**Hand-over after the visit: ball-shaped camera robot for pet owners**

The customer is a pet-accessory brand that sells through its own app and web shop. Its buyers are out all day and want to see, talk to and play with a cat or small dog. They asked for an indoor Wi-Fi camera robot in the shape of a ball, running on wheels and driven from a phone.

What they need:
- 50,000 a year, at an ex-works cost of about 32 US dollars.
- It fits their 165 mm cube carton insert and weighs under 650 g.
- It looks all the way round, and from 5° below level to 35° above. The view is at least 100° across the diagonal, by day and in the dark.
- It drives at 0.25 m/s on hard floors and crosses 2 mm rug edges.
- It runs 8 hours on a charge at an average of 3 W, driving about a third of the time. It recharges overnight, within 10 hours.
- It works from -10 to 50 °C.
- Pets nudge it, bat it and shed on it. Tipped over, with no wand fitted, it gets back on its wheels unaided.
- It throws a laser dot, Class 2 at most.
- The battery can be changed with a screwdriver.

It must fit things they already sell:
- Their charging base gives 5 V, 2 A. The robot backs up to a stop. Two sprung pins stand 60 mm in from that stop, 35 mm apart across the robot, and work 4 to 8 mm above the floor. An infrared beacon sits 60 mm up.
- Their feather wand is a 3 mm rod and weighs up to 10 g.
- USB-C charging and a microSD card, both reachable from outside.

Our usual means are open: toolroom, machining, sheet metal, plastics and rubber, with casting, powder metal, extrusion, plating, printing, textiles, board assembly and catalogue motors, optics and cells from regular suppliers.

**Design reasoning**

**What the ball has to do**

Three needs pull against each other. The robot must stay small, its camera must swing, and it must roll upright after a cat has tipped it. I start with a 143 mm ball, which leaves room in the carton for something on top.

A ball that rolls as a whole, driven by a weight inside, would right itself for nothing. But the base's pins need contacts at a fixed place underneath, and the camera needs a window that stays in front. So the shell stays still and small wheels come out of a flattened belly, 6 mm above the floor.

Two driven wheels and a trailing caster are enough. Running the wheels against each other turns the whole robot, which gives the all-round view. A separate pan axis would add a motor, a bearing and a twisting cable, and the cost aim rules it out. A ball caster would be lower, but its socket collects hair, so I use a 13 mm roller in a swivelling fork.

**Wheels and drives**

The tyres are 36 mm across and 64 mm apart at their middles. Each has a brushed N20 gearmotor, 100:1, 160 rpm unloaded. That gives 160/60 × π × 0.036 = 0.30 m/s.

I take the mass as 0.575 kg, or 5.6 N. At a 2 mm edge the worst case puts it all on the front wheels. The lever is √(18² − 16²) = 8.2 mm, so they need 46 mN m together against 60 rated. The caster carries about a third of the weight, 2 N, and needs 2 × 4.7/4.5 = 2.1 N of pull. The wheels give 60/18 = 3.3 N.

The wheel is dished over its gearbox, so the middle of the tread lies only 1.8 mm from the gearbox's front face and the shaft sees little bending. A hard knock is another matter. The hub ends in a stub that runs with 0.5 mm of play and lands in a seat before the shaft bends far. A drum on the hub encloses the gearbox, and its lip runs 0.7 mm from the well's wall to keep hair out. One screwed cover clamps both motors and closes both wells.

**Battery and weight**

Eight hours at 3 W is 24 Wh. One 21700 cell holds about 18.5 Wh, so I need two: 37 Wh in parallel. They lie across the floor, one behind and above the other.

Lying on a side, the robot rests on the rim of the round end cap. It rolls off only if its centre of mass is more than about 19 mm from the ball's centre. I estimate about 20 mm with the head level. That depends on a 60 g steel weight on the floor under the cells; without it the figure drops to about 16 mm and the robot stays down. Pressed and sintered iron powder follows the crowded floor without machining.

**Looking up and down**

A fixed clear dome over a moving camera would reflect the night lamps into the lens. Instead the whole face moves. A black sphere of 68.5 mm radius turns inside the shell's 69.5 mm and fills the window from 5° down to 35° up. The lens looks out through its own hole. The face is polycarbonate that passes infrared, so the night lamps shine through it.

The head weighs about 83 g. With its mass taken 50 mm out, it needs 0.083 × 9.81 × 50 = 41 mN m. A 24BYJ48 stepper gives 30, so direct drive fails. Through a 20-tooth pinion and a 70-tooth sector it gives 105 before losses, and I rate it at 90. The head homes against a moulded stop and counts steps, which saves the encoder that a servo would need. Gear friction should hold it with the power off.

The head turns on two moulded trunnions in saddles on an inner frame. Both are hollow, and one has a slit, so the finished cable bundle is laid in sideways. A nudge of more than about 5 N slides the robot along the floor, so I size the saddles and their caps for that plus the gear's push of 105/21 = 5 N, 10 N together. Pinned against a wall they could see more. Whether they bear either load has to be worked out before release.

The lens is 2.8 mm, rated at 110° on a 1/3 inch sensor. The camera is a bought module, since our own board would not meet the cost aim at this volume.

**Skin and tooling**

At 50,000 a year all the plastic is injection moulded. The shells, end caps, frame and head carrier are ABS, with 2 mm walls in the shells. The gears, hubs and caster fork are acetal, because they slide or are pressed on shafts. The upper shell is a straight pull. The lower one needs two slides, for the window's bevel and the rear openings. The end caps are trapped between the shells and need no screws of their own. The speaker sits behind one of them.

The wand needs a deep socket. A ridge on the crown holds it, about 11 mm deep, and adds 8.5 mm of height. The charging contacts are stamped brass, gold over nickel, and lie flush in the belly. The infrared receivers look out at the rear, 59.5 mm up. USB-C, card and power button share a pocket under a silicone flap.

**Leads, assembly and service**

All the leads in the body meet on one drive board over the battery. The lower shell is filled from above, except for the caster, which enters from below: contacts, weight, caster, drives, port board, battery, then the frame with the finished head. The drive board, end caps and upper shell follow. Four screws from below close the ball. To change the battery, undo those four and the frame's four, unplug the leads and lift the frame out with the head on it.

**Against the brief**

- Carton: met, 143 × 143 × 146 mm with the ridge, against 165 mm.
- Mass: met. I specify 540 g; my tally of the pieces is nearer 575 g without leads, still under 650.
- Tilt: met, 6.5° down and 38.5° up, against 5° and 35°. All-round view: met, by turning on the wheels.
- Field of view: met by the lens's rating, 110° against 100°. Night picture: to be tested.
- Speed: to be tested. It is 0.30 m/s unloaded, but at the full rated torque it would fall to 0.30 × (1 − 30/110) = 0.22 m/s; a level hard floor should need much less. Rug edge: met by calculation; grip to be tested.
- Average of 3 W: to be tested. The camera takes 1.5 W and both drives about 1.9 W while running, so 2.1 W at the stated duty; the controller, lamps and tilt must share the rest. Driving without a pause would exceed 3 W.
- Eight hours: met at room temperature if the average holds at 3 W, about 10 h after a fifth is lost in conversion. At -10 °C: to be tested.
- Overnight charge: about 8 h at 1.4 A, met only in rooms up to about 26 °C. Above that the controller turns the current down to protect the pack, to nothing at about 43 °C by my estimate. In warmer rooms the controller should put the camera to sleep during the night's charge, for ten hours at most, which spares the ball 1.5 W of heat but costs the picture; this isn't in the model yet, and how far it lifts the 26 °C is to be tested. A pack below 0 °C or, with most cells, above 45 °C must not be charged at all. It could short inside or overheat and catch fire, so the charger itself must read the pack's thermistor and refuse outside 0 to 45 °C, even if the controller hangs; that link has still to be drawn. The pack runs warmer than the room, so this stop may come well below 43 °C; where, and whether the 26 °C holds, is to be tested.
- 50 °C: missed while on the supply. Apart from narrow slits in the end caps the ball has no vents, which keeps most hair out but holds heat. I estimate that the camera runs 35 K above the room and must sleep at about 48 °C on the supply and 52 °C on the battery. Both are to be tested. Just below the 48 °C, where the charge is off anyway, a switch on the drive board should cut the supply and let the pack carry the robot, up to the 52 °C; it must still be added, as now the supply always feeds the robot. The pack then drains on the base. When it runs low the supply returns, and the camera sleeps from 48 °C again.
- Self-righting: to be tested. The margin on a cap is under 1.5 mm. To leave its face it must tip over the window's lower edge, which takes √(71.5² − 68.5²) = 20.5 mm; the 20 mm with the head level falls short, and lowering the head adds under 1 mm. The steel weight must grow. With the head fully up the robot can stay on a cap or on its face, so the controller lowers the head after a fall.
- Nudges and hair: to be tested.
- Laser: met, under 1 mW.
- Talking: it has a microphone and a 1 W speaker; how clearly they carry is to be tested.
- Battery change: met, eight screws, though the head has to come out with the frame.
- USB-C and card: met. Base: met only if its stop is high enough. The contact pads reach from 55 to 68 mm in from the stop, 6 mm up, if it touches the ball near its widest part. Under 33 mm up they would miss the pins, so its height must be asked.
- Wand: it fits, but loosely, as a 3 mm rod in a socket 3.2 mm wide at its foot. Nothing grips it, so the socket needs ribs that do; whether a cat then pulls it out is to be tested.
- Cost: not costed; parts, moulding and assembly must be priced against the 32 dollars. Turning the whole robot, the open-loop stepper, brushed motors and the bought camera serve it.

Is it acceptable to you that the robot cannot charge in frost or in a hot room, from about 43 °C at the latest, may take over ten hours above about 26 °C, and may sleep on the base from about 48 °C?

design.py (build123d, millimetres) builds the pieces and their assembly, and ends with product, the parts list, where each made piece names the folder of its shop programs. Its other words: bodies: what moves as one, the first standing still; joins: how the copies of a body hold; joints: a tree, each at 0 in the pose drawn; couples: gears, screws, belts and cables; rolls: how it runs on the floor; cables: drawn only; order: each copy with the way it comes from, and how far; show: about six seconds of the product at work; along: threaded on before the wire is fixed; limbs: a latch, tab or flap that bends as part of its piece; yearly: how many are made in a year; spec: the ratings, loads, sizes and flows of such a product; turn: leaves its place by turning; drives: what moves each axis. Part 1 of 3:

FILE: design.py
import functools
import math

from build123d import *

# The pieces of the body and the head have their origin at the ball's centre. The face looks along -y.

# Ball
BALL_R = 71.5
WALL = 2.0
ROOM_R = BALL_R - WALL
CENTRE_Z = 66.0  # over the floor
BELLY_Z = -60.0
FLOOR_Z = BELLY_Z + WALL
CONE_ANGLE = 34  # the ball runs out into a cone on each side
RING_R, RING_WIDTH, RING_DEPTH = 36.8, 0.9, 0.25
SEAM = 0.3
LIP_R, LIP_H, LIP_PLAY = 70.4, 2.2, 0.15
LIP_FROM_X, LIP_TO_X = 32.0, 57.0
WELL_X, WELL_Y, WELL_D = 51.1, 37.3, 5.9
WELL_SEAT_Z, WELL_WALL = 10.0, 1.4
DRAFT = 0.6

# Window, its low and high ends in degrees of elevation round the tilt axis
WINDOW_HALF, WINDOW_CORNER = 26.3, 10.0
WINDOW_LOW, WINDOW_HIGH = -12.7, 68.5
BEVEL_WIDTH, BEVEL_DEPTH = 2.2, 1.5

# Side caps
CAP_R, CAP_RIM_R, CAP_DISC_R, CAP_WALL = 29.1, 24.1, 21.0, 1.8
TONGUE_R, TONGUE_IN_X, TONGUE_OUT_X, TONGUE_TAPER = 25.6, 63.6, 65.5, 0.3
CAP_BACK_X, CAP_PLAY, CAP_KEY = 62.2, 0.15, 1.6
SLITS = [(6.4, 13.6), (8.7, 7.8)]  # distance from the middle, length
SLIT_W = 1.2
SPEAKER_D, SPEAKER_H, SPEAKER_SEAT_X = 28.0, 5.0, 66.6
GASKET_T, GASKET_SQUEEZED, GASKET_W = 2.0, 1.35, 3.0
STRAP_X = SPEAKER_SEAT_X - GASKET_SQUEEZED - SPEAKER_H
STRAP_HALF, STRAP_L, STRAP_W, STRAP_R, STRAP_T = 19.0, 45.0, 9.0, 3.0, 0.8

# Ridge
RIDGE_HALF, RIDGE_WALL = 9.0, 1.6
RIDGE_NOSE_Y, RIDGE_TAIL_Y, RIDGE_FOOT_Z = -28.6, 50.8, 48.0
RIDGE_TOP_Y, RIDGE_TOP_Z, RIDGE_ARC_R = 20.0, 80.0, 122.0
RIDGE_NOSE_R, RIDGE_TAIL_R, RIDGE_BEVEL = 4.5, 7.0, (1.9, 1.3)
RIDGE_SCREWS = [(12.0, 70.9), (34.0, 64.6)]  # y, and z of the seat
RIDGE_SEAT_T = 1.4
WAND_Y, WAND_D, WAND_FLOOR_Z = 43.0, 3.2, 67.0  # socket of the feather wand

# Wheels and their drives
AXLE_Y, AXLE_Z = -17.5, -48.0
TYRE_R, TYRE_BORE_R, TYRE_W, TYRE_X = 18.0, 14.5, 10.0, 27.0
TREAD_GROOVES, GROOVE_PHASE, SPOKES = 6, 52, 6
RIM_IN_R, RIM_OUT_R, RIM_FROM, RIM_TO, SPOKE_FROM = 13.2, 15.7, 1.6, 6.6, 3.6
SLOT_X, SLOT_W, SLOT_L, SLOT_WALL = 31.5, 13.8, 40.0, 1.2
SLOT_CORNER_R, SLOT_BLEND_R = 1.0, 4.0
COVER_Z, COVER_WALL, EAR_T = -46.0, 1.3, 1.8
MOTOR_FACE_X, MOTOR_W, MOTOR_H = 33.8, 10.0, 12.0  # N20 gearmotor
GEARBOX_L, CAN_L, ENCODER_L = 9.0, 15.0, 8.0
MOTOR_SHAFT_D, MOTOR_SHAFT_FLAT, MOTOR_SHAFT_L = 3.0, 2.5, 7.2
MOTOR_PLAY, PAD_T, PAD_SQUEEZED = 0.1, 2.0, 1.35
HUB_NOSE_X, STUB_X, STUB_D, STUB_PLAY = 37.9, MOTOR_FACE_X + MOTOR_SHAFT_L, 5.0, 0.5
DRUM_LIP_X, DRUM_R, DRUM_WALL = 25.3, 8.6, 1.2
COVER_SCREWS = [(s * x, y) for x, y in ((44.0, AXLE_Y), (9.5, -6.5)) for s in (1, -1)]
PRESS = 0.08

# Caster
CASTER_Y, CASTER_TRAIL, BAY_R, BAY_ROOF_Z, BAY_WALL = 42.0, 6.0, 13.0, -49.5, 1.6
ROLLER_R, ROLLER_HUB_R, ROLLER_W, RIVET_D, RIVET_GRIP = 6.5, 4.4, 6.0, 2.0, 10.4
ROLLER_Z, RIVET_HOLE_D = ROLLER_R - CENTRE_Z, RIVET_D + 0.1
KINGPIN_D, SLEEVE_TOP_Z, RUNNING_PLAY = 5.2, -38.5, 0.25
KINGPIN_TOP_Z = SLEEVE_TOP_Z + 0.4
WASHER_T = 0.5

# Battery: two 21700 cells in one sleeve, lying across the floor
CELL_R, CELL_PITCH, PACK_L, PACK_SLOPE = 10.9, 21.3, 73.0, 45
FRONT_CELL = Vector(0, 15.6, -43.5)
PACK_WAY = Vector(0, math.cos(math.radians(PACK_SLOPE)), math.sin(math.radians(PACK_SLOPE)))
REAR_CELL = FRONT_CELL + PACK_WAY * CELL_PITCH
CRADLE_X, KEEPER_X, RIB_T = 26.5, 19.0, 1.1
FOAM_T = 1.8

# Charging contacts, between the caster's sweep and the wheels' tracks
CONTACT_X, CONTACT_W, CONTACT_T, CONTACT_BEND_R = 17.5, 6.0, 0.5, 0.5
CONTACT_SCREW_Y, CONTACT_SEAT_Z, WIRE_HOLE_D = -2.0, -52.0, 1.2
CONTACT_TAB, CONTACT_RISER, CONTACT_WINDOW_END, CONTACT_END, CONTACT_WIRE_HOLE = -7.5, 4.0, 9.0, 19.0, -5.3  # from the screw

# Trim weight, on the floor between the contacts and under the battery
BALLAST_H, BALLAST_SADDLE_H, BALLAST_STEP_Y, BALLAST_CORNER_R = 11.5, 5.8, 4.2, 1.0
BALLAST_STEPS = [(6.5, -10.6), (13.3, -3.5), (25.3, 7.0)]  # half width, and the y from which it holds
BALLAST_END_Y, BALLAST_RIM_R, BALLAST_BAY_R, BALLAST_CELL_PLAY = 32.0, 37.6, 15.5, 0.7
BALLAST_SCREW_Y, BALLAST_SEAT_T, BALLAST_POCKET_D, BALLAST_BOSS_H = -2.0, 3.0, 6.5, 8.3

# Inner frame
DECK_Z, DECK_T, DECK_FRONT_Y, DECK_REAR_Y = -16.3, 1.8, 5.0, 60.5
DECK_TOP_Z, DECK_RIB_H = DECK_Z + DECK_T, 6.8
TOWER_IN_X, TOWER_OUT_X, TOWER_HALF = 35.0, 37.4, 11.0
CAP_SCREW_X = 34.7
LEGS = [(s * x, y, z) for x, y, z in ((47.0, -4.0, -36.0), (39.5, 45.5, -22.0)) for s in (1, -1)]
LEG_BORE, LEG_WALL, LEG_FLOOR, PILOT_H = 6.4, 1.4, 2.0, 0.8

# Tilt drive
TILT_RANGE, TILT_DOWN = 45.0, -6.5
TILT_UP, STOP_BEYOND, STOP_LUG_L = TILT_DOWN + TILT_RANGE, 0.5, 11.5
TRUNNION_D, TRUNNION_BORE, COLLAR_D, COLLAR_FLAT, COLLAR_X = 12.0, 8.4, 13.8, 6.2, 34.7
MODULE, PINION_TEETH, SECTOR_TEETH, BACKLASH = 0.6, 20, 70, 0.2
SECTOR_FIRST, SECTOR_LAST = -3, 10  # its teeth, counted from the one in mesh
SECTOR_X, SECTOR_W, SECTOR_WEB, SECTOR_SCREW_Y = 26.6, 3.7, 2.0, -13.5
PINION_ANGLE, PINION_W, PINION_HUB_D, PINION_HUB_L, PINION_FLANGE_T = 10, 8.6, 7.6, 2.9, 0.9
GEAR_DISTANCE = MODULE * (PINION_TEETH + SECTOR_TEETH) / 2
PINION_Y, PINION_Z = (GEAR_DISTANCE * f(math.radians(PINION_ANGLE)) for f in (math.cos, math.sin))
STEPPER_X, STEPPER_D, STEPPER_L, STEPPER_OFFSET, STEPPER_EARS = 38.8, 24.0, 19.0, 8.0, 31.0  # 24BYJ48
STEPPER_PILOT_D, STEPPER_SHAFT_D, STEPPER_FLATS, STEPPER_SHAFT_L, STEPPER_FLAT_L = 9.0, 5.0, 3.0, 10.0, 6.0
STEPPER_SCREWS = [(PINION_Y - STEPPER_OFFSET, PINION_Z + s * STEPPER_EARS / 2) for s in (1, -1)]
STEPPER_EAR_T, STEPPER_EAR_HOLE, STEPPER_PILOT_H, SHAFT_GATE_W = 0.8, 3.2, 1.5, 5.4
MOUNT_Y, MOUNT_TOP_Z, MOUNT_T, COLUMN_T = (14.4, 34.0), 24.5, 2.1, 4.9

# Head
HEAD_R, FACE_WALL = 68.5, 1.8
FACE_TOP_Y = -15.0
FACE_EDGE = [(30.0, -39.6), (25.7, -43.5), (23.9, -46.1), (23.1, -48.6)]  # x, z: it narrows to pass between the wheel wells
FACE_GATE_Y = FACE_TOP_Y - 0.4
CHIN_DEPTH, CHIN_END_Y = 57.4, -31.8
BEZEL_D, LENS_GLASS_D, LAMP_D, LAMP_X = 14.2, 11.4, 10.0, 16.0
PINHOLE_D, PINHOLE_Z, LASER_HOLE_D, LASER_Z = 1.2, 13.8, 4.8, 28.8
LASER_D, LASER_L, LASER_SEAT_Y = 6.0, 10.0, -57.5
FACE_BOARD_Y, FLANGE_T, FLANGE_W = -60.0, 0.9, 0.9
LAMP_RIM_Y, DOME_TOP_Y, BEZEL_FRONT_Y = -65.2, -68.2, -68.0
BEZEL_SEAT_Y, BEZEL_SLEEVE_D, LENS_PLAY = -66.9, 16.8, 0.4
LENSLET_R, LENSLET_T, LENSLET_ANGLE, LENSLETS = 6.3, 0.9, 33, 6  # inside the sensor's dome
INFRARED_X, INFRARED_Z = 6.5, 17.5  # night lamps, behind the face
BOOT_D, BOOT_SEAT_Y, DUCT_D, DUCT_END_Y, MIC_D, MIC_H = 6.0, -63.4, 2.8, -66.0, 4.0, 1.5
FACE_BOARD_SCREWS = [(9.5, 11.5), (-9.5, -11.5)]
CAMERA_Y, CAMERA_SIZE, CAMERA_T, CAMERA_HOLES = -44.0, 38.0, 1.2, 34.0
CAMERA_SCREWS = [(s * CAMERA_HOLES / 2, -s * CAMERA_HOLES / 2) for s in (1, -1)]
CAMERA_PINS = [(x, -z) for x, z in CAMERA_SCREWS]
LENS_D, HOLDER_H, LENS_FROM, LENS_TO = 12.0, 12.0, 5.5, 21.7  # M12 x 0.5, from the camera board
LENS_HEAD_D, LENS_HEAD_L = 14.0, 4.5
SHIELD_X, SHIELD_Z, SHIELD_H, SINK_SIZE, SINK_H, SINK_FINS = 4.0, -1.0, 2.4, 25.0, 15.0, 6
CARRIER_HALF, CARRIER_WALL, CARRIER_HUB_R, CARRIER_MOUTH_Y = 24.0, 1.5, 9.5, -42.0
CARRIER_ROOF, CARRIER_CHIN = 31, 20  # slopes
CARRIER_SCREWS = [(s * 15.0, z) for z in (40.5, -29.8) for s in (1, -1)]
LUG_T = 2.6
VENT_Y, VENT_HALF = (-21.0, -37.0), 16.0
LEAD_SLIT_W, LEAD_SLIT_ANGLE, PLUG_WINDOW = 3.4, 22, (15.0, 7.0)  # for a 12-way JST SH plug, 13 x 2.8

# Rear openings
PORT_Z, PORT_W, PORT_H, PANEL_Y, PANEL_T = -28.2, 38.0, 7.4, 61.8, 1.1
USB_X, USB_W, USB_H = -7.6, 9.4, 3.6  # round the USB-C socket's shell, 8.94 x 3.16
CARD_X, CARD_SLIT_W, CARD_SLIT_H = 6.3, 11.5, 1.7  # microSD card, 11 x 1, lying just over the board
TETHER_X, TETHER_D, TETHER_SLOT_L, TOGGLE_L = 23.0, 2.4, 4.6, 7.0
FLAP_X, FLAP_W, FLAP_H, FLAP_T, BUNG_TIGHT = 2.5, 47.0, 10.0, 0.9, 0.6
EYE_Z, EYE_W, EYE_H = -6.5, 22.0, 6.0

# Boards, in plan
BOARD_T = 1.6
DRIVE_BOARD_Z, PORT_BOARD_Z = -11.5, -31.4
DRIVE_BOARD = [(-33, 15.5), (25.5, 15.5), (25.5, 36.5), (33, 36.5), (33, 56), (27, 61), (-27, 61), (-33, 56)]
DRIVE_BOARD_SCREWS = [(-29.3, 24.5), (21.8, 25.5), (-23.0, 57.3), (23.0, 57.3)]
TONGUE_FROM_X, TONGUE_TO_X, TONGUE_Y = -13.0, 14.2, PANEL_Y - 0.5  # the port board's edge rests in the shell's panel
PORT_BOARD = [(-24, 43.5), (24, 43.5), (24, 55), (19.4, 58.6), (TONGUE_TO_X, 58.6), (TONGUE_TO_X, TONGUE_Y), (TONGUE_FROM_X, TONGUE_Y), (TONGUE_FROM_X, 58.6), (-19.4, 58.6), (-24, 55)]
PORT_BOARD_SCREWS = [(-20.8, 47.5), (20.8, 47.5)]
FACE_BOARD = [(-13.3, -17), (13.3, -17), (13.3, -12.5), (21.5, -12.5), (21.5, 12.5), (13.3, 12.5), (13.3, 20), (-13.3, 20), (-13.3, 12.5), (-21.5, 12.5), (-21.5, -12.5), (-13.3, -12.5)]
BOARD_CORNER_R, LENS_CLEAR_D = 1.0, LENS_HEAD_D + 2 * LENS_PLAY
SOCKETS = {"left motor": (10.5, 19.3), "right motor": (-0.5, 19.3), "contacts": (-11.0, 19.3), "speaker": (-22.0, 19.3),
           "head": (-29.3, 35.4), "battery": (-29.3, 50.0), "stepper": (29.3, 45.0), "port": (10.5, 51.5)}
SOCKET_H, TALL_SOCKET_H = 4.3, 6.0  # JST SH and PH, top entry
PORT_SOCKET, BUTTON_X, BUTTON_Y = (-10.0, 47.0), -16.3, 58.6
FACE_SOCKET, LASER_SOCKET = (3.0, -13.2), (-5.5, 16.5)

# Thread-forming screws: size, pilot hole, clearance hole, boss
SMALL, SMALL_PILOT, SMALL_CLEAR, SMALL_BOSS, SMALL_L = 2.2, 1.7, 2.5, 4.8, 6.5
LARGE, LARGE_PILOT, LARGE_CLEAR, LARGE_BOSS, LARGE_L = 2.9, 2.3, 3.3, 6.0, 9.5
FACE_PILOT = 0.85 * SMALL  # wider in polycarbonate, which cracks under lasting hoop stress

X, Y, Z = Vector(1, 0, 0), Vector(0, 1, 0), Vector(0, 0, 1)
STANDING = (Align.CENTER, Align.CENTER, Align.MIN)
CUT, KEEP = Mode.SUBTRACT, Mode.INTERSECT
SIDES = (1, -1)
WELLS = [(a * WELL_X, b * WELL_Y) for a in SIDES for b in SIDES]


def sin(degrees):
    return math.sin(math.radians(degrees))


def cos(degrees):
    return math.cos(math.radians(degrees))


def tan(degrees):
    return math.tan(math.radians(degrees))


def depth_at(radius, a, b=0.0):
    """The third coordinate of a point on a sphere round the ball's centre."""
    return math.sqrt(radius**2 - a**2 - b**2)


def cone_x(r, radius=BALL_R):
    """Where the side cone that touches a sphere of that radius is r from the tilt axis."""
    return (radius - r * sin(CONE_ANGLE)) / cos(CONE_ANGLE)


def peg(tip, way, length, d, mode=Mode.ADD, draft=DRAFT):
    """A round boss or hole, d across at its tip, that widens by the draft along way."""
    with Locations(Plane(tip, z_dir=way)):
        if draft:
            Cone(d / 2, d / 2 + length * tan(draft), length, align=STANDING, mode=mode)
        else:
            Cylinder(d / 2, length, align=STANDING, mode=mode)


def hole(mouth, way, depth, d):
    """A straight cored hole."""
    peg(mouth, way, depth, d, CUT, 0)


def pilot(mouth, way, depth, d):
    """The cored hole for a thread-forming screw, d across where the thread bites, with its lead-in."""
    peg(Vector(mouth) + way * depth, -way, depth, d - 2 * (depth - 3) * tan(DRAFT), CUT)
    peg(Vector(mouth) + way * 0.4, -way, 0.4, d - 0.1, CUT, 45)


def slab(tip, way, length, w, h, r=0.0, mode=Mode.ADD, draft=DRAFT, across=None):
    """A rib or pocket, w (along x, or across) by h at its tip, that widens by the draft along way."""
    grow = length * tan(draft)
    with BuildSketch(Plane(Vector(tip) + way * length, x_dir=across or (Y if way.X else X), z_dir=-way)) as root:
        if r:
            RectangleRounded(w + 2 * grow, h + 2 * grow, r + grow)
        else:
            Rectangle(w + 2 * grow, h + 2 * grow)
    extrude(root.sketch, amount=length, taper=draft, mode=mode)


def outline(points, plane=Plane.XY, r=0.0):
    """A sketch through corner points."""
    with BuildSketch(plane) as shape:
        with BuildLine():
            Polyline(*points, close=True)
        make_face()
        if r:
            fillet(shape.vertices(), r)
    return shape.sketch


def turned(points, mode=Mode.ADD):
    """A body of revolution about z from (r, z) corners."""
    revolve(outline(points, Plane.XZ), Axis.Z, mode=mode)


# ---------------------------------------------------------------- skin


def ball_body(radius, end):
    """The ball with its two cones, about the tilt axis. end: the (x, r) corners that close each cone."""
    touch = (radius * cos(CONE_ANGLE), radius * sin(CONE_ANGLE))
    with BuildPart() as body:
        with BuildSketch():
            with BuildLine():
                ThreePointArc(touch, (0, radius), (-touch[0], touch[1]))
                Polyline(touch, *end, *[(-x, r) for x, r in end[::-1]], (-touch[0], touch[1]))
            make_face()
        revolve(axis=Axis.X)
        split(bisect_by=Plane.XY.offset(BELLY_Z + BALL_R - radius))
    return body.part


@functools.cache
def skin():
    """The outside of both shells, with the ring groove on each cone."""
    half = RING_WIDTH / 2 * cos(CONE_ANGLE)
    groove = [(cone_x(RING_R + half), RING_R + half), (cone_x(RING_R) - RING_DEPTH * cos(CONE_ANGLE), RING_R - RING_DEPTH * sin(CONE_ANGLE)), (cone_x(RING_R - half), RING_R - half)]
    return ball_body(BALL_R, [*groove, (cone_x(CAP_R), CAP_R), (cone_x(CAP_R), 0)])


@functools.cache
def room():
    """The inside of both shells, with the openings and tongues for the side caps."""
    root_r = (ROOM_R - TONGUE_IN_X * cos(CONE_ANGLE)) / sin(CONE_ANGLE)
    return ball_body(ROOM_R, [(TONGUE_IN_X, root_r), (TONGUE_IN_X + TONGUE_TAPER, TONGUE_R), (TONGUE_OUT_X - TONGUE_TAPER, TONGUE_R),
                              (TONGUE_OUT_X, CAP_R - 0.1), (BALL_R, CAP_R - 0.1), (BALL_R, 0)])


@functools.cache
def mid_wall():
    """Bosses and ribs end inside the wall."""
    radius = BALL_R - WALL / 2
    return ball_body(radius, [(cone_x(CAP_R + 2, radius), CAP_R + 2), (cone_x(CAP_R + 2, radius), 0)])


def window_points(grow):
    """Directions from the ball's centre to the window's edge, moved out by grow: the ends and middles of its eight arcs."""
    edge_r = BALL_R - BEVEL_DEPTH
    corner, more = math.degrees(WINDOW_CORNER / edge_r), math.degrees(grow / edge_r)
    aside = math.degrees(math.asin(WINDOW_HALF / edge_r)) - corner
    inset = math.degrees(math.asin(sin(corner) / cos(aside)))

    def way(side, up):
        return Vector(sin(side), -cos(side) * cos(up), cos(side) * sin(up))

    def corner_arc(end, sense):
        centre, outward = way(aside, end - sense * inset), way(aside + 90, end - sense * inset)
        beyond = way(0, end + sense * 90)
        onward = (beyond - centre * beyond.dot(centre)).normalized()
        return [centre * cos(corner + more) + t.normalized() * sin(corner + more) for t in (outward, outward + onward, onward)]

    side = [*corner_arc(WINDOW_LOW, -1)[::-1], way(aside + corner + more, (WINDOW_LOW + WINDOW_HIGH) / 2), *corner_arc(WINDOW_HIGH, 1)]
    return [*side, way(0, WINDOW_HIGH + more), *[Vector(-p.X, p.Y, p.Z) for p in side[::-1]], way(0, WINDOW_LOW - more)]


@functools.cache
def window():
    """The front window: a short land, then the bevel."""
    middle = (WINDOW_LOW + WINDOW_HIGH) / 2
    ahead, edge_r = Vector(0, -cos(middle), sin(middle)), BALL_R - BEVEL_DEPTH
    inner, edge, outer = window_points(-0.6), window_points(0), window_points(2 * BEVEL_WIDTH)
    rings = [[p * (45 / p.dot(ahead)) for p in inner], [p * (edge_r - 1.2) for p in inner], [p * edge_r for p in edge],
             [p * (BALL_R + BEVEL_DEPTH) for p in outer], [p * (80 / p.dot(ahead)) for p in outer]]
    return Solid.make_loft([Wire([Edge.make_three_point_arc(r[k], r[k + 1], r[(k + 2) % 16]) for k in range(0, 16, 2)]) for r in rings], ruled=True)


def lip(outer_r, inner_r, height, more=0.0):
    """The lip of the seam, or its rebate: an arc round the back and one on each side of the window."""
    with BuildPart() as ring:
        turned([(inner_r, -0.5), (outer_r, -0.5), (outer_r, height - 0.5), (outer_r - 0.3, height), (inner_r, height)])
        Box(2 * (LIP_TO_X + more), 3 * BALL_R, 20, mode=KEEP)
        with Locations((0, -BALL_R, 0)):
            Box(2 * (LIP_FROM_X - more), BALL_R, 20, mode=CUT)
    return ring.part


# ---------------------------------------------------------------- shells


def wheel_well(s, wall, top_z, mode):
    """A wheel's slot, or with wall the outside of its well. The inboard front corner is blended."""
    foot_z = BELLY_Z - 1
    grow = wall + (COVER_Z - foot_z) * tan(DRAFT)
    with BuildSketch(Plane.XY.offset(foot_z)) as mouth:
        with Locations((s * SLOT_X, AXLE_Y)):
            Rectangle(SLOT_W + 2 * grow, SLOT_L + 2 * grow)
        blended, *corners = mouth.vertices().sort_by_distance((0, -BALL_R, 0))
        fillet(corners, SLOT_CORNER_R + grow)
        fillet(mouth.vertices().sort_by_distance(blended)[0], SLOT_BLEND_R + grow)
    extrude(mouth.sketch, amount=top_z - foot_z, taper=DRAFT, mode=mode)


def lower_shell_pockets(mode):
    """What is sunk into the lower shell from below: screw wells, wheel slots, the caster's bay and its kingpin's bore."""
    for x, y in WELLS:
        peg((x, y, WELL_SEAT_Z), -Z, 55, WELL_D - 0.2, mode, 0.52)
        peg((x, y, WELL_SEAT_Z + WALL), -Z, WALL, LARGE_CLEAR, mode, 0)
    for s in SIDES:
        wheel_well(s, 0, COVER_Z + 4, mode)
    peg((0, CASTER_Y, BAY_ROOF_Z), -Z, 12, 2 * BAY_R, mode, 2)
    peg((0, CASTER_Y, SLEEVE_TOP_Z), -Z, SLEEVE_TOP_Z - BAY_ROOF_Z + 1, KINGPIN_D + RUNNING_PLAY, mode)


def port_openings(mode):
    """The ports' pocket. Its panel is open only for the board's edge, the USB-C socket, the card and the button, whose slot also shows the charge lamp."""
    back_y, board_top_z = PANEL_Y - 4, PORT_BOARD_Z + BOARD_T
    slab((0, PANEL_Y, PORT_Z), Y, 12, PORT_W, PORT_H, 2.5, mode)
    slab(((TONGUE_FROM_X + TONGUE_TO_X) / 2, back_y, PORT_BOARD_Z + BOARD_T / 2), Y, 7, TONGUE_TO_X - TONGUE_FROM_X + 0.4, BOARD_T + 0.2, mode=mode)
    slab((USB_X, back_y, PORT_Z - 0.5), Y, 7, USB_W, USB_H + 1, 1.2, mode)
    slab((CARD_X, back_y, board_top_z + CARD_SLIT_H / 2 - 0.5), Y, 7, CARD_SLIT_W, CARD_SLIT_H + 1, mode=mode)
    slab((CARD_X, PANEL_Y - 0.6, board_top_z + CARD_SLIT_H / 2), Y, 0.7, CARD_SLIT_W - 0.1, CARD_SLIT_H - 0.1, mode=mode, draft=55)
    slab((BUTTON_X, back_y, PORT_Z + 0.4), Y, 7, 3.1, 4.0, 1.5, mode)


def rear_openings(mode):
    """The ports, the slot for the plug's tether, and the window of the docking receivers."""
    port_openings(mode)
    slab((TETHER_X, 55, PORT_Z), Y, 20, TETHER_D - 0.1, TETHER_SLOT_L, 1.0, mode)
    slab((0, 64, EYE_Z), Y, 11, EYE_W, EYE_H, 2.5, mode)


def flap_recess():
    """The port plug lies flush in it, with room for a fingernail at its free end."""
    with BuildPart() as recess:
        slab((FLAP_X - 1, 52, PORT_Z), Y, 20, FLAP_W + 2.2, FLAP_H + 0.2, 3.6)
        Sphere(BALL_R - FLAP_T, mode=CUT)
    return recess.part


def pack_outline(play):
    """The battery's section across x."""
    with BuildSketch(Plane((FRONT_CELL + REAR_CELL) / 2, x_dir=PACK_WAY, z_dir=X)) as shape:
        SlotCenterToCenter(CELL_PITCH, 2 * (CELL_R + play))
    return shape.sketch


def axle_notches(mode):
    """Notches in the wheel wells' walls, leaning for the mould's shut-off: inboard for the motor's can, outboard for the hub's stub."""
    half, lean = MOTOR_W / 2 + MOTOR_PLAY, 3
    flat_z = depth_at(MOTOR_H / 2, half)
    for s in SIDES:
        with BuildSketch(Plane((s * (SLOT_X - SLOT_W / 2), AXLE_Y, AXLE_Z), x_dir=Y, z_dir=X)) as saddle:
            with BuildLine():
                ThreePointArc((-half, -flat_z), (0, -MOTOR_H / 2), (half, -flat_z))
                Polyline((half, -flat_z), (half + 7 * tan(lean), 7 - flat_z), (-half - 7 * tan(lean), 7 - flat_z), (-half, -flat_z))
            make_face()
        extrude(saddle.sketch, amount=2.0, both=True, mode=mode)
        slab((s * (SLOT_X + SLOT_W / 2), AXLE_Y, AXLE_Z - STUB_D / 2 - STUB_PLAY), Z, 7, 4.0, STUB_D + STUB_PLAY, mode=mode, draft=lean)


@functools.cache
def lower_shell_inside():
    """Walls, cradles and bosses on the floor of the lower shell."""
    saddle_x, trough_w = MOTOR_FACE_X - GEARBOX_L - CAN_L + 0.8, MOTOR_W + 2 * MOTOR_PLAY
    with BuildPart() as cradles:
        for s in SIDES:
            slab((s * CRADLE_X, 23.0, REAR_CELL.Z - 5), -Z, 28, RIB_T, 39.0)
        extrude(pack_outline(0), amount=PACK_L, both=True, mode=CUT)
        extrude(outline([(0, FRONT_CELL.Z - 3), (FRONT_CELL.Y, FRONT_CELL.Z - 3), (REAR_CELL.Y, REAR_CELL.Z), (0, REAR_CELL.Z)], Plane.YZ), amount=PACK_L, both=True, mode=CUT)
    with BuildPart() as inside:
        # wheel wells, and the trough of the gearmotors between them
        for s in SIDES:
            wheel_well(s, SLOT_WALL, COVER_Z, Mode.ADD)
        slab((0, AXLE_Y, COVER_Z), -Z, 15, 2 * SLOT_X - SLOT_W, trough_w + 2 * SLOT_WALL)
        slab((0, AXLE_Y, FLOOR_Z - 0.5), Z, 14, 2 * (SLOT_X - SLOT_W / 2 - SLOT_WALL - 0.3), trough_w - 0.1, mode=CUT)
        axle_notches(CUT)
        # each can lies in the well's wall and in a saddle, which key it between gearbox and encoder
        for s in SIDES:
            slab((s * saddle_x, AXLE_Y, AXLE_Z - 1), -Z, 11, RIB_T, trough_w + SLOT_WALL)
        with BuildSketch(Plane.YZ):
            with Locations((AXLE_Y, AXLE_Z)):
                Circle(MOTOR_H / 2)
                Rectangle(trough_w + 0.1, MOTOR_H + 1, mode=KEEP)
        extrude(amount=saddle_x + 1.2, both=True, mode=CUT)
        # battery cradles and end stops
        add(cradles.part)
        for s in SIDES:
            for cell in (FRONT_CELL, REAR_CELL - Y * 3):
                slab((s * (PACK_L / 2 + 0.9 + 13), cell.Y, cell.Z + 1.5), -Z, 28, 26.0, RIB_T)
        # caster bay and sleeve
        peg((0, CASTER_Y, BAY_ROOF_Z + BAY_WALL), -Z, 13, 2 * (BAY_R + BAY_WALL), draft=2)
        peg((0, CASTER_Y, SLEEVE_TOP_Z), -Z, SLEEVE_TOP_Z - BAY_ROOF_Z - 0.5, KINGPIN_D + 3.2)
        # panel of the ports
        slab((0, PANEL_Y - PANEL_T + 5, PORT_Z + PORT_H / 2 + SLOT_WALL), -Z, 13, PORT_W + 2 * SLOT_WALL, 10.0)
        # screw wells, each tied to the wall
        for x, y in WELLS:
            peg((x, y, WELL_SEAT_Z + WALL), -Z, 55, WELL_D + 2 * WELL_WALL - 0.1)
            outward = Vector(x, y, 0).normalized()
            slab(outward * (ROOM_R - 0.7) - Z, -Z, 18, 3.4, 1.2, across=outward)
        # bosses
        for x, y in COVER_SCREWS:
            peg((x, y, COVER_Z), -Z, 15, SMALL_BOSS)
        for x, y, z in LEGS:
            peg((x, y, z), -Z, 20, LARGE_BOSS)
        for x, y in PORT_BOARD_SCREWS:
            peg((x, y, PORT_BOARD_Z), -Z, 20, SMALL_BOSS)
        for s in SIDES:
            peg((s * CONTACT_X, CONTACT_SCREW_Y, CONTACT_SEAT_Z), -Z, 8, SMALL_BOSS)
        peg((0, BALLAST_SCREW_Y, FLOOR_Z + BALLAST_BOSS_H), -Z, BALLAST_BOSS_H + 1, LARGE_BOSS)
        add(mid_wall(), mode=KEEP)
        # keys of the side caps
        for s in SIDES:
            extrude(outline([(s * (CAP_BACK_X - 0.5), -TONGUE_R - 0.6), (s * (TONGUE_IN_X + 1), -TONGUE_R - 0.6), (s * (TONGUE_IN_X + 1), -CAP_R - 1), (s * (CAP_BACK_X - 0.7), -CAP_R - 5)], Plane.XZ), amount=CAP_KEY / 2, both=True)
    return inside.part


def contact_windows(mode):
    """Each contact comes out through a short window, and its pad lies backed in a recess."""
    start = CONTACT_RISER - 0.3
    for s in SIDES:
        for end, top_z, more in ((CONTACT_WINDOW_END, FLOOR_Z, 0.4), (CONTACT_END + 0.3, BELLY_Z + CONTACT_T, 0.5)):
            slab((s * CONTACT_X, CONTACT_SCREW_Y + (start + end) / 2, top_z), -Z, WALL + 1, CONTACT_W + more, end - start, mode=mode)


def make_lower_shell():
    with BuildPart() as shell:
        add(skin())
        add(room(), mode=CUT)
        split(bisect_by=Plane.XY, keep=Keep.BOTTOM)
        add(lip(LIP_R, ROOM_R, LIP_H))
        add(window(), mode=CUT)
        add(lower_shell_inside())
        lower_shell_pockets(CUT)
        contact_windows(CUT)
        rear_openings(CUT)
        add(flap_recess(), mode=CUT)
        for x, y in COVER_SCREWS:
            pilot((x, y, COVER_Z), -Z, COVER_Z + min(depth_at(ROOM_R, x, y), -FLOOR_Z) + 0.4, SMALL_PILOT)
        for x, y, z in LEGS:
            pilot((x, y, z), -Z, z + depth_at(ROOM_R, x, y) - 0.6, LARGE_PILOT)
        for x, y in PORT_BOARD_SCREWS:
            pilot((x, y, PORT_BOARD_Z), -Z, PORT_BOARD_Z + depth_at(ROOM_R, x, y) - 0.6, SMALL_PILOT)
        for s in SIDES:
            pilot((s * CONTACT_X, CONTACT_SCREW_Y, CONTACT_SEAT_Z), -Z, SMALL_L + 0.1, SMALL_PILOT)
        pilot((0, BALLAST_SCREW_Y, FLOOR_Z + BALLAST_BOSS_H), -Z, BALLAST_BOSS_H, LARGE_PILOT)
    return shell.part


def ridge_screw_wells(mode):
    """The ridge's screw heads lie sunk, clear of the face."""
    for y, z in RIDGE_SCREWS:
        peg((0, y, z), -Z, 9, 4.8, mode)
        peg((0, y, z), Z, RIDGE_SEAT_T, SMALL_CLEAR, mode, 0)


def make_upper_shell():
    boss_z = WELL_SEAT_Z + WALL
    with BuildPart() as bosses:
        for x, y in WELLS:
            peg((x, y, boss_z), Z, 25, LARGE_BOSS)
            outward = Vector(x, y, 0).normalized()
            slab(outward * (ROOM_R - 1.5) + Z * (boss_z + 1), Z, 12, 5.0, RIB_T, across=outward)
        add(mid_wall(), mode=KEEP)
    with BuildPart() as shell:
        add(skin())
        for y, z in RIDGE_SCREWS:
            peg((0, y, z + RIDGE_SEAT_T), -Z, 10, 7.8)
        add(room(), mode=CUT)
        split(bisect_by=Plane.XY.offset(SEAM))
        add(lip(LIP_R + LIP_PLAY, ROOM_R - 1, LIP_H + LIP_PLAY, 0.3), mode=CUT)
        add(window(), mode=CUT)
        add(bosses.part)
        ridge_screw_wells(CUT)
        for x, y in WELLS:
            pilot((x, y, boss_z), Z, 14, LARGE_PILOT)
    return shell.part


def cap_slits(mode):
    for y, length in SLITS:
        for s in SIDES:
            slab((ROOM_R - 1.5, s * y, 0), X, 5, SLIT_W - 0.05, length, SLIT_W / 2 - 0.1, mode)


def make_side_cap():
    inner_r, skirt_r = BALL_R - CAP_WALL, TONGUE_R - 2 * CAP_PLAY
    edge_r, bore_r = CAP_R - 0.25, skirt_r - 1.6
    disc_edge = (depth_at(BALL_R, CAP_DISC_R), CAP_DISC_R)
    inner_edge = (depth_at(inner_r, CAP_DISC_R), CAP_DISC_R)
    with BuildPart() as cap:
        with BuildSketch():
            with BuildLine():
                RadiusArc((BALL_R, 0), disc_edge, -BALL_R)
                Polyline(disc_edge, (cone_x(CAP_RIM_R - 0.4), CAP_RIM_R - 0.4), (cone_x(edge_r), edge_r), (TONGUE_OUT_X + CAP_PLAY, edge_r),
                         (TONGUE_OUT_X - TONGUE_TAPER + CAP_PLAY, skirt_r), (TONGUE_IN_X + TONGUE_TAPER - CAP_PLAY, skirt_r), (TONGUE_IN_X, edge_r),
                         (CAP_BACK_X, edge_r), (CAP_BACK_X, bore_r), (inner_edge[0] + 0.9, bore_r - 0.3), inner_edge)
                RadiusArc(inner_edge, (inner_r, 0), inner_r)
                Line((inner_r, 0), (BALL_R, 0))
            make_face()
            # seat and fence of the speaker
            for r, x in ((SPEAKER_D / 2 - 2.2, SPEAKER_SEAT_X), (SPEAKER_D / 2 + 0.15, SPEAKER_SEAT_X - GASKET_SQUEEZED - 2.1)):
                root_x = depth_at(inner_r, r) + 0.4
                add(outline([(root_x, r), (root_x, r + 1.1), (x, r + 1.0), (x, r + 0.1)]))
        revolve(axis=Axis.X)
        fillet(cap.edges().filter_by(GeomType.CIRCLE).sort_by_distance((cone_x(CAP_RIM_R), 0, CAP_RIM_R))[0], 0.8)
        # bosses for the speaker's strap, and the notch for the shell's key
        for s in SIDES:
            peg((STRAP_X, s * STRAP_HALF, 0), X, 7.45, SMALL_BOSS - 0.4)
            pilot((STRAP_X, s * STRAP_HALF, 0), X, 6.8, SMALL_PILOT)
        with Locations((CAP_BACK_X, 0, -skirt_r - 0.2)):
            Box(2 * (TONGUE_IN_X + TONGUE_TAPER - CAP_BACK_X), CAP_KEY + 0.3, 5, align=(Align.CENTER, Align.CENTER, Align.MAX), mode=CUT)
        cap_slits(CUT)
    return cap.part


@functools.cache
def ridge_body(wall):
    """The ridge's outside, or with wall its hollow."""
    nose, tail, half = RIDGE_NOSE_Y + wall, RIDGE_TAIL_Y - wall, RIDGE_HALF - wall
    lean = (RIDGE_TOP_Z - RIDGE_FOOT_Z) * tan(1)
    with BuildPart() as body:
        with BuildSketch(Plane.YZ) as side:
            add(outline([(nose - lean / 2, RIDGE_FOOT_Z - wall), (tail, RIDGE_FOOT_Z - wall), (tail - lean, RIDGE_TOP_Z + 1), (nose + lean / 2, RIDGE_TOP_Z + 1)]))
            with Locations((RIDGE_TOP_Y, RIDGE_TOP_Z - RIDGE_ARC_R)):
                Circle(RIDGE_ARC_R - wall, mode=KEEP)
            fillet(side.vertices().sort_by(Axis.Y)[2:].sort_by(Axis.X)[0], RIDGE_NOSE_R - wall)
            fillet(side.vertices().sort_by(Axis.Y)[2:].sort_by(Axis.X)[-1], RIDGE_TAIL_R - wall)
        extrude(amount=half + 0.3, both=True)
        for s in SIDES:
            flank = body.faces().sort_by(Axis.X)[-1 if s > 0 else 0]
            across, down = (v - wall / 2 for v in RIDGE_BEVEL)
            chamfer(flank.edges().sort_by(Axis.Z)[1:], down + 0.2, across + 0.3, reference=flank)
        slab((0, 0, RIDGE_TOP_Z + 1), -Z, 36, 2 * half - 0.3, 4 * RIDGE_TAIL_Y, mode=KEEP)
    return body.part


@functools.cache
def ridge_bed():
    """The crown of the upper shell, with the window's edge, on which the ridge lies."""
    with BuildPart() as bed:
        Sphere(BALL_R + 0.05, rotation=(0, 90, 0))
        add(window().moved(Location((0, -0.05, 0.05))), mode=CUT)
        Sphere(ROOM_R + 0.05, rotation=(0, 90, 0))
    return bed.part


def make_ridge():
    with BuildPart() as ridge:
        add(ridge_body(0))
        add(ridge_body(RIDGE_WALL), mode=CUT)
        add(ridge_bed(), mode=CUT)
        for y, z in RIDGE_SCREWS:
            peg((0, y, z + RIDGE_SEAT_T), Z, RIDGE_TOP_Z - z, SMALL_BOSS)
        peg((0, WAND_Y, WAND_FLOOR_Z - 1.4), Z, 14, WAND_D + 2.6)
        add(ridge_body(0), mode=KEEP)
        for y, z in RIDGE_SCREWS:
            roof_z = RIDGE_TOP_Z - RIDGE_ARC_R + depth_at(RIDGE_ARC_R - RIDGE_WALL, y - RIDGE_TOP_Y)
            pilot((0, y, z + RIDGE_SEAT_T), Z, roof_z - z - RIDGE_SEAT_T, SMALL_PILOT)
        peg((0, WAND_Y, WAND_FLOOR_Z), Z, 14, WAND_D, CUT)
    return ridge.part


def make_port_plug():
    """Silicone flap over the USB-C socket, card slot and power button."""
    inner_y = depth_at(ROOM_R, TETHER_X, PORT_Z)
    with BuildPart() as bung:
        slab((0, PANEL_Y + 0.1, PORT_Z), Y, 12, PORT_W + BUNG_TIGHT, PORT_H + BUNG_TIGHT, 2.8)
        slab((0, 75, PORT_Z), -Y, 22, PORT_W - 2.4, PORT_H - 2.4, 1.5, CUT)
        Sphere(ROOM_R - 1.2, mode=CUT)
    with BuildPart() as toggle:
        slab((TETHER_X, inner_y + 3, PORT_Z), -Y, 9, TOGGLE_L, TETHER_D, 1.0, draft=0)
        Sphere(ROOM_R - 0.1, mode=KEEP)
        Sphere(ROOM_R - 0.1 - TETHER_D, mode=CUT)
    with BuildPart() as plug:
        slab((FLAP_X, 52, PORT_Z), Y, 20, FLAP_W, FLAP_H, 3.5, draft=0)
        Sphere(BALL_R - FLAP_T, mode=CUT)
        add(bung.part)
        peg((BUTTON_X, BUTTON_Y + 0.4, PORT_Z), Y, 6.0, 2.6, draft=3)
        peg((TETHER_X, inner_y - 1.4, PORT_Z), Y, 4.1, TETHER_D + 0.2, draft=0)
        add(toggle.part)
        Sphere(BALL_R, mode=KEEP)
    return plug.part


def make_dock_window():
    """Infrared window in front of the docking receivers."""
    with BuildPart() as flange:
        slab((0, 72, EYE_Z), -Y, 8, EYE_W + 4, EYE_H + 4, 3.5)
        Sphere(ROOM_R - 0.05, mode=KEEP)
    with BuildPart() as pane:
        slab((0, 75, EYE_Z), -Y, 11, EYE_W - 0.2, EYE_H - 0.2, 2.4)
        Sphere(BALL_R, mode=KEEP)
        add(flange.part)
        Sphere(ROOM_R - 1.2, mode=CUT)
    return pane.part


# ---------------------------------------------------------------- head


@functools.cache
def head_ball(wall):
    """The head's sphere, flattened at the chin, which lies level over the floor when the head is on its lower stop."""
    with BuildPart() as ball:
        Sphere(HEAD_R - wall, rotation=(0, 0, 90))
        chin = Vector(0, sin(TILT_DOWN - STOP_BEYOND), -cos(TILT_DOWN - STOP_BEYOND))
        split(bisect_by=Plane(chin * (CHIN_DEPTH - wall), z_dir=-chin))
    return ball.part


def face_back():
    """The plane in which the face ends, from its top edge to its chin."""
    top, chin = Vector(0, FACE_TOP_Y, depth_at(HEAD_R, FACE_TOP_Y)), Vector(0, CHIN_END_Y, -CHIN_DEPTH + 4)
    return Plane(top, x_dir=X, z_dir=(top - chin).cross(X))


def face_openings(mode):
    seat_y = FACE_BOARD_Y - FLANGE_T
    for x, d in ((0, BEZEL_D), (LAMP_X, LAMP_D), (-LAMP_X, LAMP_D)):
        peg((x, -HEAD_R - 1, 0), Y, HEAD_R + 1 + seat_y, d, mode)
    peg((0, BEZEL_SEAT_Y, 0), Y, 2, BEZEL_SLEEVE_D + 0.3, mode)
    peg((0, -HEAD_R, PINHOLE_Z), Y, HEAD_R + BOOT_SEAT_Y, PINHOLE_D, mode, 0)
    peg((0, DUCT_END_Y, PINHOLE_Z), Y, BOOT_SEAT_Y - DUCT_END_Y, DUCT_D, mode)
    peg((0, -HEAD_R + 3, LASER_Z), Y, HEAD_R - 3 + LASER_SEAT_Y, LASER_HOLE_D, mode)


def make_face_shell():
    seat_y = FACE_BOARD_Y - FLANGE_T
    bosses = [(x, FACE_BOARD_Y, z) for x, z in FACE_BOARD_SCREWS] + [(x, CAMERA_Y, z) for x, z in CAMERA_SCREWS] + [(x, CARRIER_MOUTH_Y + PILOT_H, z) for x, z in CARRIER_SCREWS]
    with BuildPart() as back:  # seats and bosses
        for s in SIDES:
            peg((s * LAMP_X, seat_y, 0), -Y, 10, LAMP_D + 2.3)
        peg((0, BOOT_SEAT_Y, PINHOLE_Z), -Y, 5, BOOT_D)
        peg((0, LASER_SEAT_Y + 7, LASER_Z), -Y, 15, LASER_D + 2.4)
        for at in bosses:
            peg(at, -Y, 22, SMALL_BOSS)
        for x, z in CAMERA_PINS:
            peg((x, CAMERA_Y, z), -Y, 22, 3.4)
            peg((x, CAMERA_Y + 2.2, z), -Y, 2.2, SMALL, draft=1)
        add(head_ball(FACE_WALL / 2), mode=KEEP)
    with BuildPart() as face:
        add(head_ball(0))
        add(head_ball(FACE_WALL), mode=CUT)
        split(bisect_by=face_back(), keep=Keep.BOTTOM)
        edge = [(FACE_EDGE[0][0], BALL_R), *FACE_EDGE, (FACE_EDGE[-1][0], -BALL_R)]
        extrude(outline([*[(-x, z) for x, z in edge], *edge[::-1]], Plane.XZ.offset(10)), amount=60, taper=DRAFT, mode=KEEP)
        split(bisect_by=Plane.XZ.offset(-FACE_GATE_Y))  # a land for the gate
        add(back.part)
        face_openings(CUT)
        peg((0, LASER_SEAT_Y, LASER_Z), Y, 8, LASER_D + 0.08, CUT)
        for x, y, z in bosses:
            pilot((x, y, z), -Y, y + depth_at(HEAD_R - FACE_WALL, x, z) + (0.5 if y == FACE_BOARD_Y else -0.5), FACE_PILOT)
    return face.part


def carrier_z(slope, wall):
    """How far the roof or chin of the carrier stands from the lens axis at its mouth."""
    return (CARRIER_HUB_R - wall - CARRIER_MOUTH_Y * sin(slope)) / cos(slope)


@functools.cache
def carrier_body(wall):
    """The carrier's outside, or with wall its hollow: a wedge round the tilt axis, with a skirt that reaches to the face."""
    r, skirt = CARRIER_HUB_R - wall, 26.0
    top, bottom, lean = carrier_z(CARRIER_ROOF, wall), -carrier_z(CARRIER_CHIN, wall), skirt * tan(DRAFT) * (1 if wall else -1)
    roof, chin = (r * sin(CARRIER_ROOF), r * cos(CARRIER_ROOF)), (r * sin(CARRIER_CHIN), -r * cos(CARRIER_CHIN))
    with BuildPart() as body:
        with BuildSketch(Plane.YZ):
            with BuildLine():
                ThreePointArc(chin, (r, 0), roof)
                Polyline(roof, (CARRIER_MOUTH_Y, top), (CARRIER_MOUTH_Y - skirt, top + lean), (CARRIER_MOUTH_Y - skirt, bottom - lean), (CARRIER_MOUTH_Y, bottom), chin)
            make_face()
        extrude(amount=CARRIER_HALF, both=True)
        if wall:
            slab((0, CARRIER_HUB_R, 0), -Y, 80, 2 * (CARRIER_HALF - wall - 0.75), 120, mode=KEEP)
    return body.part


def trunnion_bores(mode):
    for s in SIDES:
        peg((s * (CARRIER_HALF - 3), 0, 0), X * s, 18, TRUNNION_BORE, mode)
    peg((CARRIER_HALF - 3, SECTOR_SCREW_Y, 0), X, 7, SMALL_PILOT, mode, 0)
    # The bundle's plug goes through the window, and the bundle along the slit into the right trunnion. The slit faces forward and a little up, away from the load.
    inside, out = -X * (CARRIER_HALF - 3), Vector(0, -cos(LEAD_SLIT_ANGLE), sin(LEAD_SLIT_ANGLE))
    slab(inside + out * COLLAR_D / 2, -X, 18, COLLAR_D, LEAD_SLIT_W, mode=mode, across=out)
    slab(inside + out * (CARRIER_HUB_R + 1 + PLUG_WINDOW[0] / 2), -X, 5, *PLUG_WINDOW, 1.5, mode, across=out)


def vent_corners(slope, up, more=0.0):
    """A vent's section in the carrier's roof (up = 1) or chin (-1): outer rear, outer front, inner front and inner rear corner."""
    rear, front = (Vector(y, up * (CARRIER_HUB_R - y * sin(slope)) / cos(slope)) for y in VENT_Y)
    out = Vector(sin(slope), up * cos(slope))
    return [rear + out * more, front + out * more, front - out * (CARRIER_WALL + more), rear - out * (CARRIER_WALL + more)]

def make_head_carrier():
    """Back of the head, with two hollow trunnions, and vents under and over the camera's heat sink."""
    swing, root_r = TILT_RANGE / 2 + STOP_BEYOND, 4.6
    stop_t = 2 * (TOWER_HALF - SMALL_BOSS / 2 - 0.1 - STOP_LUG_L * sin(swing)) / cos(swing)
    with BuildPart() as carrier:
        add(carrier_body(0))
        Sphere(HEAD_R - FACE_WALL - 0.3, rotation=(0, 0, 90), mode=KEEP)
        for x, z in CARRIER_SCREWS:
            inward = -math.copysign(3.0, z)
            slab((x, CARRIER_MOUTH_Y + LUG_T, z + inward), -Y, LUG_T, 7.6, 7.6 + 2 * abs(inward), 3.0)
        for s in SIDES:
            end_x, journal_r = TOWER_OUT_X - 0.1, (TRUNNION_D - RUNNING_PLAY) / 2
            revolve(outline([(s * x, r) for x, r in ((CARRIER_HALF - 1, 0), (CARRIER_HALF - 1, COLLAR_D / 2), (COLLAR_X - 0.3, COLLAR_D / 2), (COLLAR_X, COLLAR_D / 2 - 0.3),
                                                     (COLLAR_X, journal_r), (end_x - 0.3, journal_r), (end_x, journal_r - 0.3), (end_x, 0))]), Axis.X)
        # flat and boss for the sector
        with Locations((CARRIER_HALF, 0, COLLAR_FLAT)):
            Box(15, COLLAR_D, 2, align=(Align.MIN, Align.CENTER, Align.MIN), mode=CUT)
        peg((SECTOR_X, SECTOR_SCREW_Y, 0), -X, SECTOR_X - CARRIER_HALF + 0.5, SMALL_BOSS)
        # stop lug: it swings between the two posts of the frame's saddle
        outward = Vector(0, sin((TILT_UP + TILT_DOWN) / 2), -cos((TILT_UP + TILT_DOWN) / 2))
        slab(outward * (STOP_LUG_L + root_r) / 2 - X * (COLLAR_X - 0.3), X, COLLAR_X - 0.3 - CARRIER_HALF, STOP_LUG_L - root_r, stop_t, across=outward)
        slab(outward * (STOP_LUG_L - 3) - X * (CARRIER_HALF + CARRIER_WALL), -X, 10, 2.6, stop_t - 4, 0.8, CUT, across=outward)
        add(carrier_body(CARRIER_WALL), mode=CUT)
        for slope, up in ((CARRIER_ROOF, 1), (CARRIER_CHIN, -1)):
            extrude(outline(vent_corners(slope, up, 0.5), Plane.YZ), amount=VENT_HALF, both=True, mode=CUT)
        trunnion_bores(CUT)
        for x, z in CARRIER_SCREWS:
            hole((x, CARRIER_MOUTH_Y, z), Y, LUG_T, SMALL_CLEAR)
            peg((x, CARRIER_MOUTH_Y + PILOT_H, z), -Y, PILOT_H, SMALL_BOSS + 0.2, CUT, 10)
    return carrier.part


# The next three stand on the face board, along z.
def make_lens_bezel():
    """A ring in the face. Its hidden sleeve stands clear of the lens's head and keeps the night lamps' light from it."""
    r, top, shoulder = BEZEL_D / 2 - 0.05, FACE_BOARD_Y - BEZEL_FRONT_Y, FACE_BOARD_Y - BEZEL_SEAT_Y
    bore, sleeve_r, step = LENS_HEAD_D / 2 + LENS_PLAY, BEZEL_SLEEVE_D / 2, shoulder - FLANGE_T
    with BuildPart() as bezel:
        turned([(bore + 0.07, 0), (sleeve_r + 0.08, 0), (sleeve_r, shoulder), (r, shoulder), (r, top - 0.2), (r - 0.2, top), (r - 0.5, top),
                (LENS_GLASS_D / 2, top - 0.6), (LENS_GLASS_D / 2, step), (bore, step)])
    return bezel.part


def make_reflector():
    r, top, throat = LAMP_D / 2 - 0.05, FACE_BOARD_Y - LAMP_RIM_Y, 3.0
    with BuildPart() as reflector:
        turned([(throat, 0), (r + FLANGE_W, 0), (r + FLANGE_W, FLANGE_T), (r + 0.06, FLANGE_T), (r, top - 0.3), (r - 0.3, top), (r - 0.9, top), (throat, top - 2.6)])
    return reflector.part


def make_pir_dome():
    """A faceted lens: seven convex lenslets on the inside, of 5.6 focal length, each throw a zone of the room on the sensor."""
    r, rim, top, wall = LAMP_D / 2 - 0.05, FACE_BOARD_Y - LAMP_RIM_Y, FACE_BOARD_Y - DOME_TOP_Y, 0.85
    crown_r = (r**2 + (top - rim) ** 2) / (2 * (top - rim))
    centre, reach = Z * (top - crown_r), crown_r - LENSLET_T + LENSLET_R
    ways = [Z, *[Vector(sin(LENSLET_ANGLE), 0, cos(LENSLET_ANGLE)).rotate(Axis.Z, 360 * k / LENSLETS) for k in range(LENSLETS)]]
    with BuildPart() as hollow:
        peg((0, 0, top), -Z, top, 2 * (r - wall) - 0.06)
        with BuildPart(mode=KEEP):
            peg((0, 0, 0), Z, centre.Z, 2 * crown_r, draft=0)
            with Locations(centre):
                Sphere(crown_r - LENSLET_T / 2, rotation=(0, 0, 10))
        for way in ways:
            with Locations(Plane(centre + way * reach, x_dir=way, z_dir=Y.cross(way) if way == Z else Z.cross(way))):
                Sphere(LENSLET_R, mode=CUT)
    with BuildPart() as dome:
        with BuildSketch(Plane.XZ):
            with BuildLine():
                Polyline((0, top), (0, 0), (r + FLANGE_W, 0), (r + FLANGE_W, FLANGE_T), (r + 0.06, FLANGE_T), (r, rim))
                RadiusArc((r, rim), (0, top), -crown_r)
            make_face()
        revolve(axis=Axis.Z)
        add(hollow.part, mode=CUT)
    return dome.part


def make_microphone_boot():
    """Seals the capsule to the pinhole."""
    height, grip_r = FACE_BOARD_Y - BOOT_SEAT_Y + 0.7, 0.92 * MIC_D / 2
    with BuildPart() as boot:
        turned([(grip_r, 0), (BOOT_D / 2, 0), (BOOT_D / 2 - 0.1, height), (DUCT_D / 2, height), (DUCT_D / 2, MIC_H), (grip_r, MIC_H)])
    return boot.part


# ---------------------------------------------------------------- tilt drive


def gear_outline(teeth, first, last, phase, inner_r=None):
    """Involute teeth first to last, 20 degrees, the tooth 0 at the angle phase. With inner_r: a sector's rim."""
    pitch_r = MODULE * teeth / 2
    base_r, root_r, tip_r = pitch_r * cos(20), pitch_r - 1.25 * MODULE, pitch_r + MODULE
    start_r = max(base_r, root_r)

    def half_angle(r):
        pressure = math.acos(min(base_r / r, 1))
        return math.degrees((math.pi * MODULE / 2 - BACKLASH / 2) / (2 * pitch_r) + tan(20) - math.radians(20) - math.tan(pressure) + pressure)

    def at(r, angle):
        return (r * cos(angle), r * sin(angle))

    middles = [phase + 360 * k / teeth for k in range(first, last + 1)]
    foot, tip = half_angle(root_r), half_angle(tip_r)
    with BuildSketch() as gear:
        with BuildLine():
            for a in middles:
                for s in SIDES:
                    ThreePointArc(*[at(r, a + s * half_angle(r)) for r in (start_r, (start_r + tip_r) / 2, tip_r)])
                    if start_r > root_r:
                        Line(at(root_r, a + s * foot), at(start_r, a + s * foot))
                Line(at(tip_r, a - tip), at(tip_r, a + tip))
                if a != middles[-1] or not inner_r:
                    Line(at(root_r, a + foot), at(root_r, a + 360 / teeth - foot))
            if inner_r:
                a, b = middles[0] - foot, middles[-1] + foot
                Line(at(root_r, a), at(inner_r, a))
                ThreePointArc(at(inner_r, a), at(inner_r, (a + b) / 2), at(inner_r, b))
                Line(at(inner_r, b), at(root_r, b))
        make_face()
    return gear.sketch


def make_tilt_sector():
    """Keyed on the flat of the left trunnion."""
    rim_r, hub_r = MODULE * SECTOR_TEETH / 2 - 2.4, COLLAR_D / 2 + 1.7
    ends = [PINION_ANGLE + 360 * k / SECTOR_TEETH for k in (SECTOR_FIRST, SECTOR_LAST)]
    with BuildPart() as sector:
        extrude(gear_outline(SECTOR_TEETH, SECTOR_FIRST, SECTOR_LAST, PINION_ANGLE, rim_r), amount=SECTOR_W)
        with BuildSketch():
            Circle(rim_r + 0.5)
            add(outline([(0, 0), *[(40 * cos(a), 40 * sin(a)) for a in (ends[0], sum(ends) / 2, ends[1])]]), mode=KEEP)
            with Locations((SECTOR_SCREW_Y / 2, 0)):
                SlotCenterToCenter(-SECTOR_SCREW_Y, 7)
        extrude(amount=SECTOR_WEB)
        peg((0, 0, SECTOR_W), -Z, SECTOR_W, 2 * hub_r)
        with BuildSketch():
            Circle(COLLAR_D / 2 + 0.05)
            with Locations((0, COLLAR_FLAT + 0.05)):
                Rectangle(COLLAR_D, 2, align=(Align.CENTER, Align.MIN), mode=CUT)
            with Locations((SECTOR_SCREW_Y, 0)):
                Circle(SMALL_CLEAR / 2)
        extrude(amount=SECTOR_W, mode=CUT)
    return sector.part


def stepper_shaft_outline(less):
    with BuildSketch() as shape:
        Circle((STEPPER_SHAFT_D - less) / 2)
        Rectangle(STEPPER_SHAFT_D, STEPPER_FLATS - less, mode=KEEP)
    return shape.sketch


def make_tilt_pinion():
    """Pressed on the stepper's two flats, up to the shoulder. Its flange runs behind the sector's teeth, so it can't creep off."""
    with BuildPart() as pinion:
        extrude(Plane.XY.offset(PINION_HUB_L) * gear_outline(PINION_TEETH, 0, PINION_TEETH - 1, 0), amount=PINION_W - PINION_HUB_L)
        peg((0, 0, PINION_HUB_L), Z, PINION_FLANGE_T, MODULE * (PINION_TEETH + 2) + 0.2, draft=0)
        peg((0, 0, 0), Z, PINION_HUB_L, PINION_HUB_D)
        extrude(stepper_shaft_outline(PRESS), amount=PINION_W, mode=CUT)
        chamfer(pinion.faces().sort_by(Axis.Z)[0].inner_wires()[0].edges(), 0.3)
    return pinion.part


def stepper_holes(mode):
    """The bore that holds the stepper's spigot and so sets the mesh, the gate through which only its shaft passes,
    its screws' pilots, and the pocket that cores out the column."""
    mouth, away = Vector(STEPPER_X - MOUNT_T - 1, PINION_Y, PINION_Z), Vector(0, cos(PINION_ANGLE), sin(PINION_ANGLE))
    peg(mouth, X, 5, STEPPER_PILOT_D + 0.1, mode, 0)
    peg(mouth + X * (MOUNT_T + 0.7), X, 0.3, STEPPER_PILOT_D + 0.1, mode, 45)
    slab(mouth + away * 4.2, X, 5, 8.4, SHAFT_GATE_W, mode=mode, across=away)
    for y, z in STEPPER_SCREWS:
        peg((STEPPER_X - SMALL_L, y, z), X, SMALL_L + 1, SMALL_PILOT - 0.05, mode)
    slab((STEPPER_X - COLUMN_T + 1.5, STEPPER_SCREWS[0][0], PINION_Z), X, COLUMN_T, 2.2, STEPPER_EARS - 7, 0.5, mode)


def frame_leg_bores(mode):
    for x, y, z in LEGS:
        peg((x, y, z + LEG_FLOOR), Z, DECK_TOP_Z - z - LEG_FLOOR, LEG_BORE, mode)
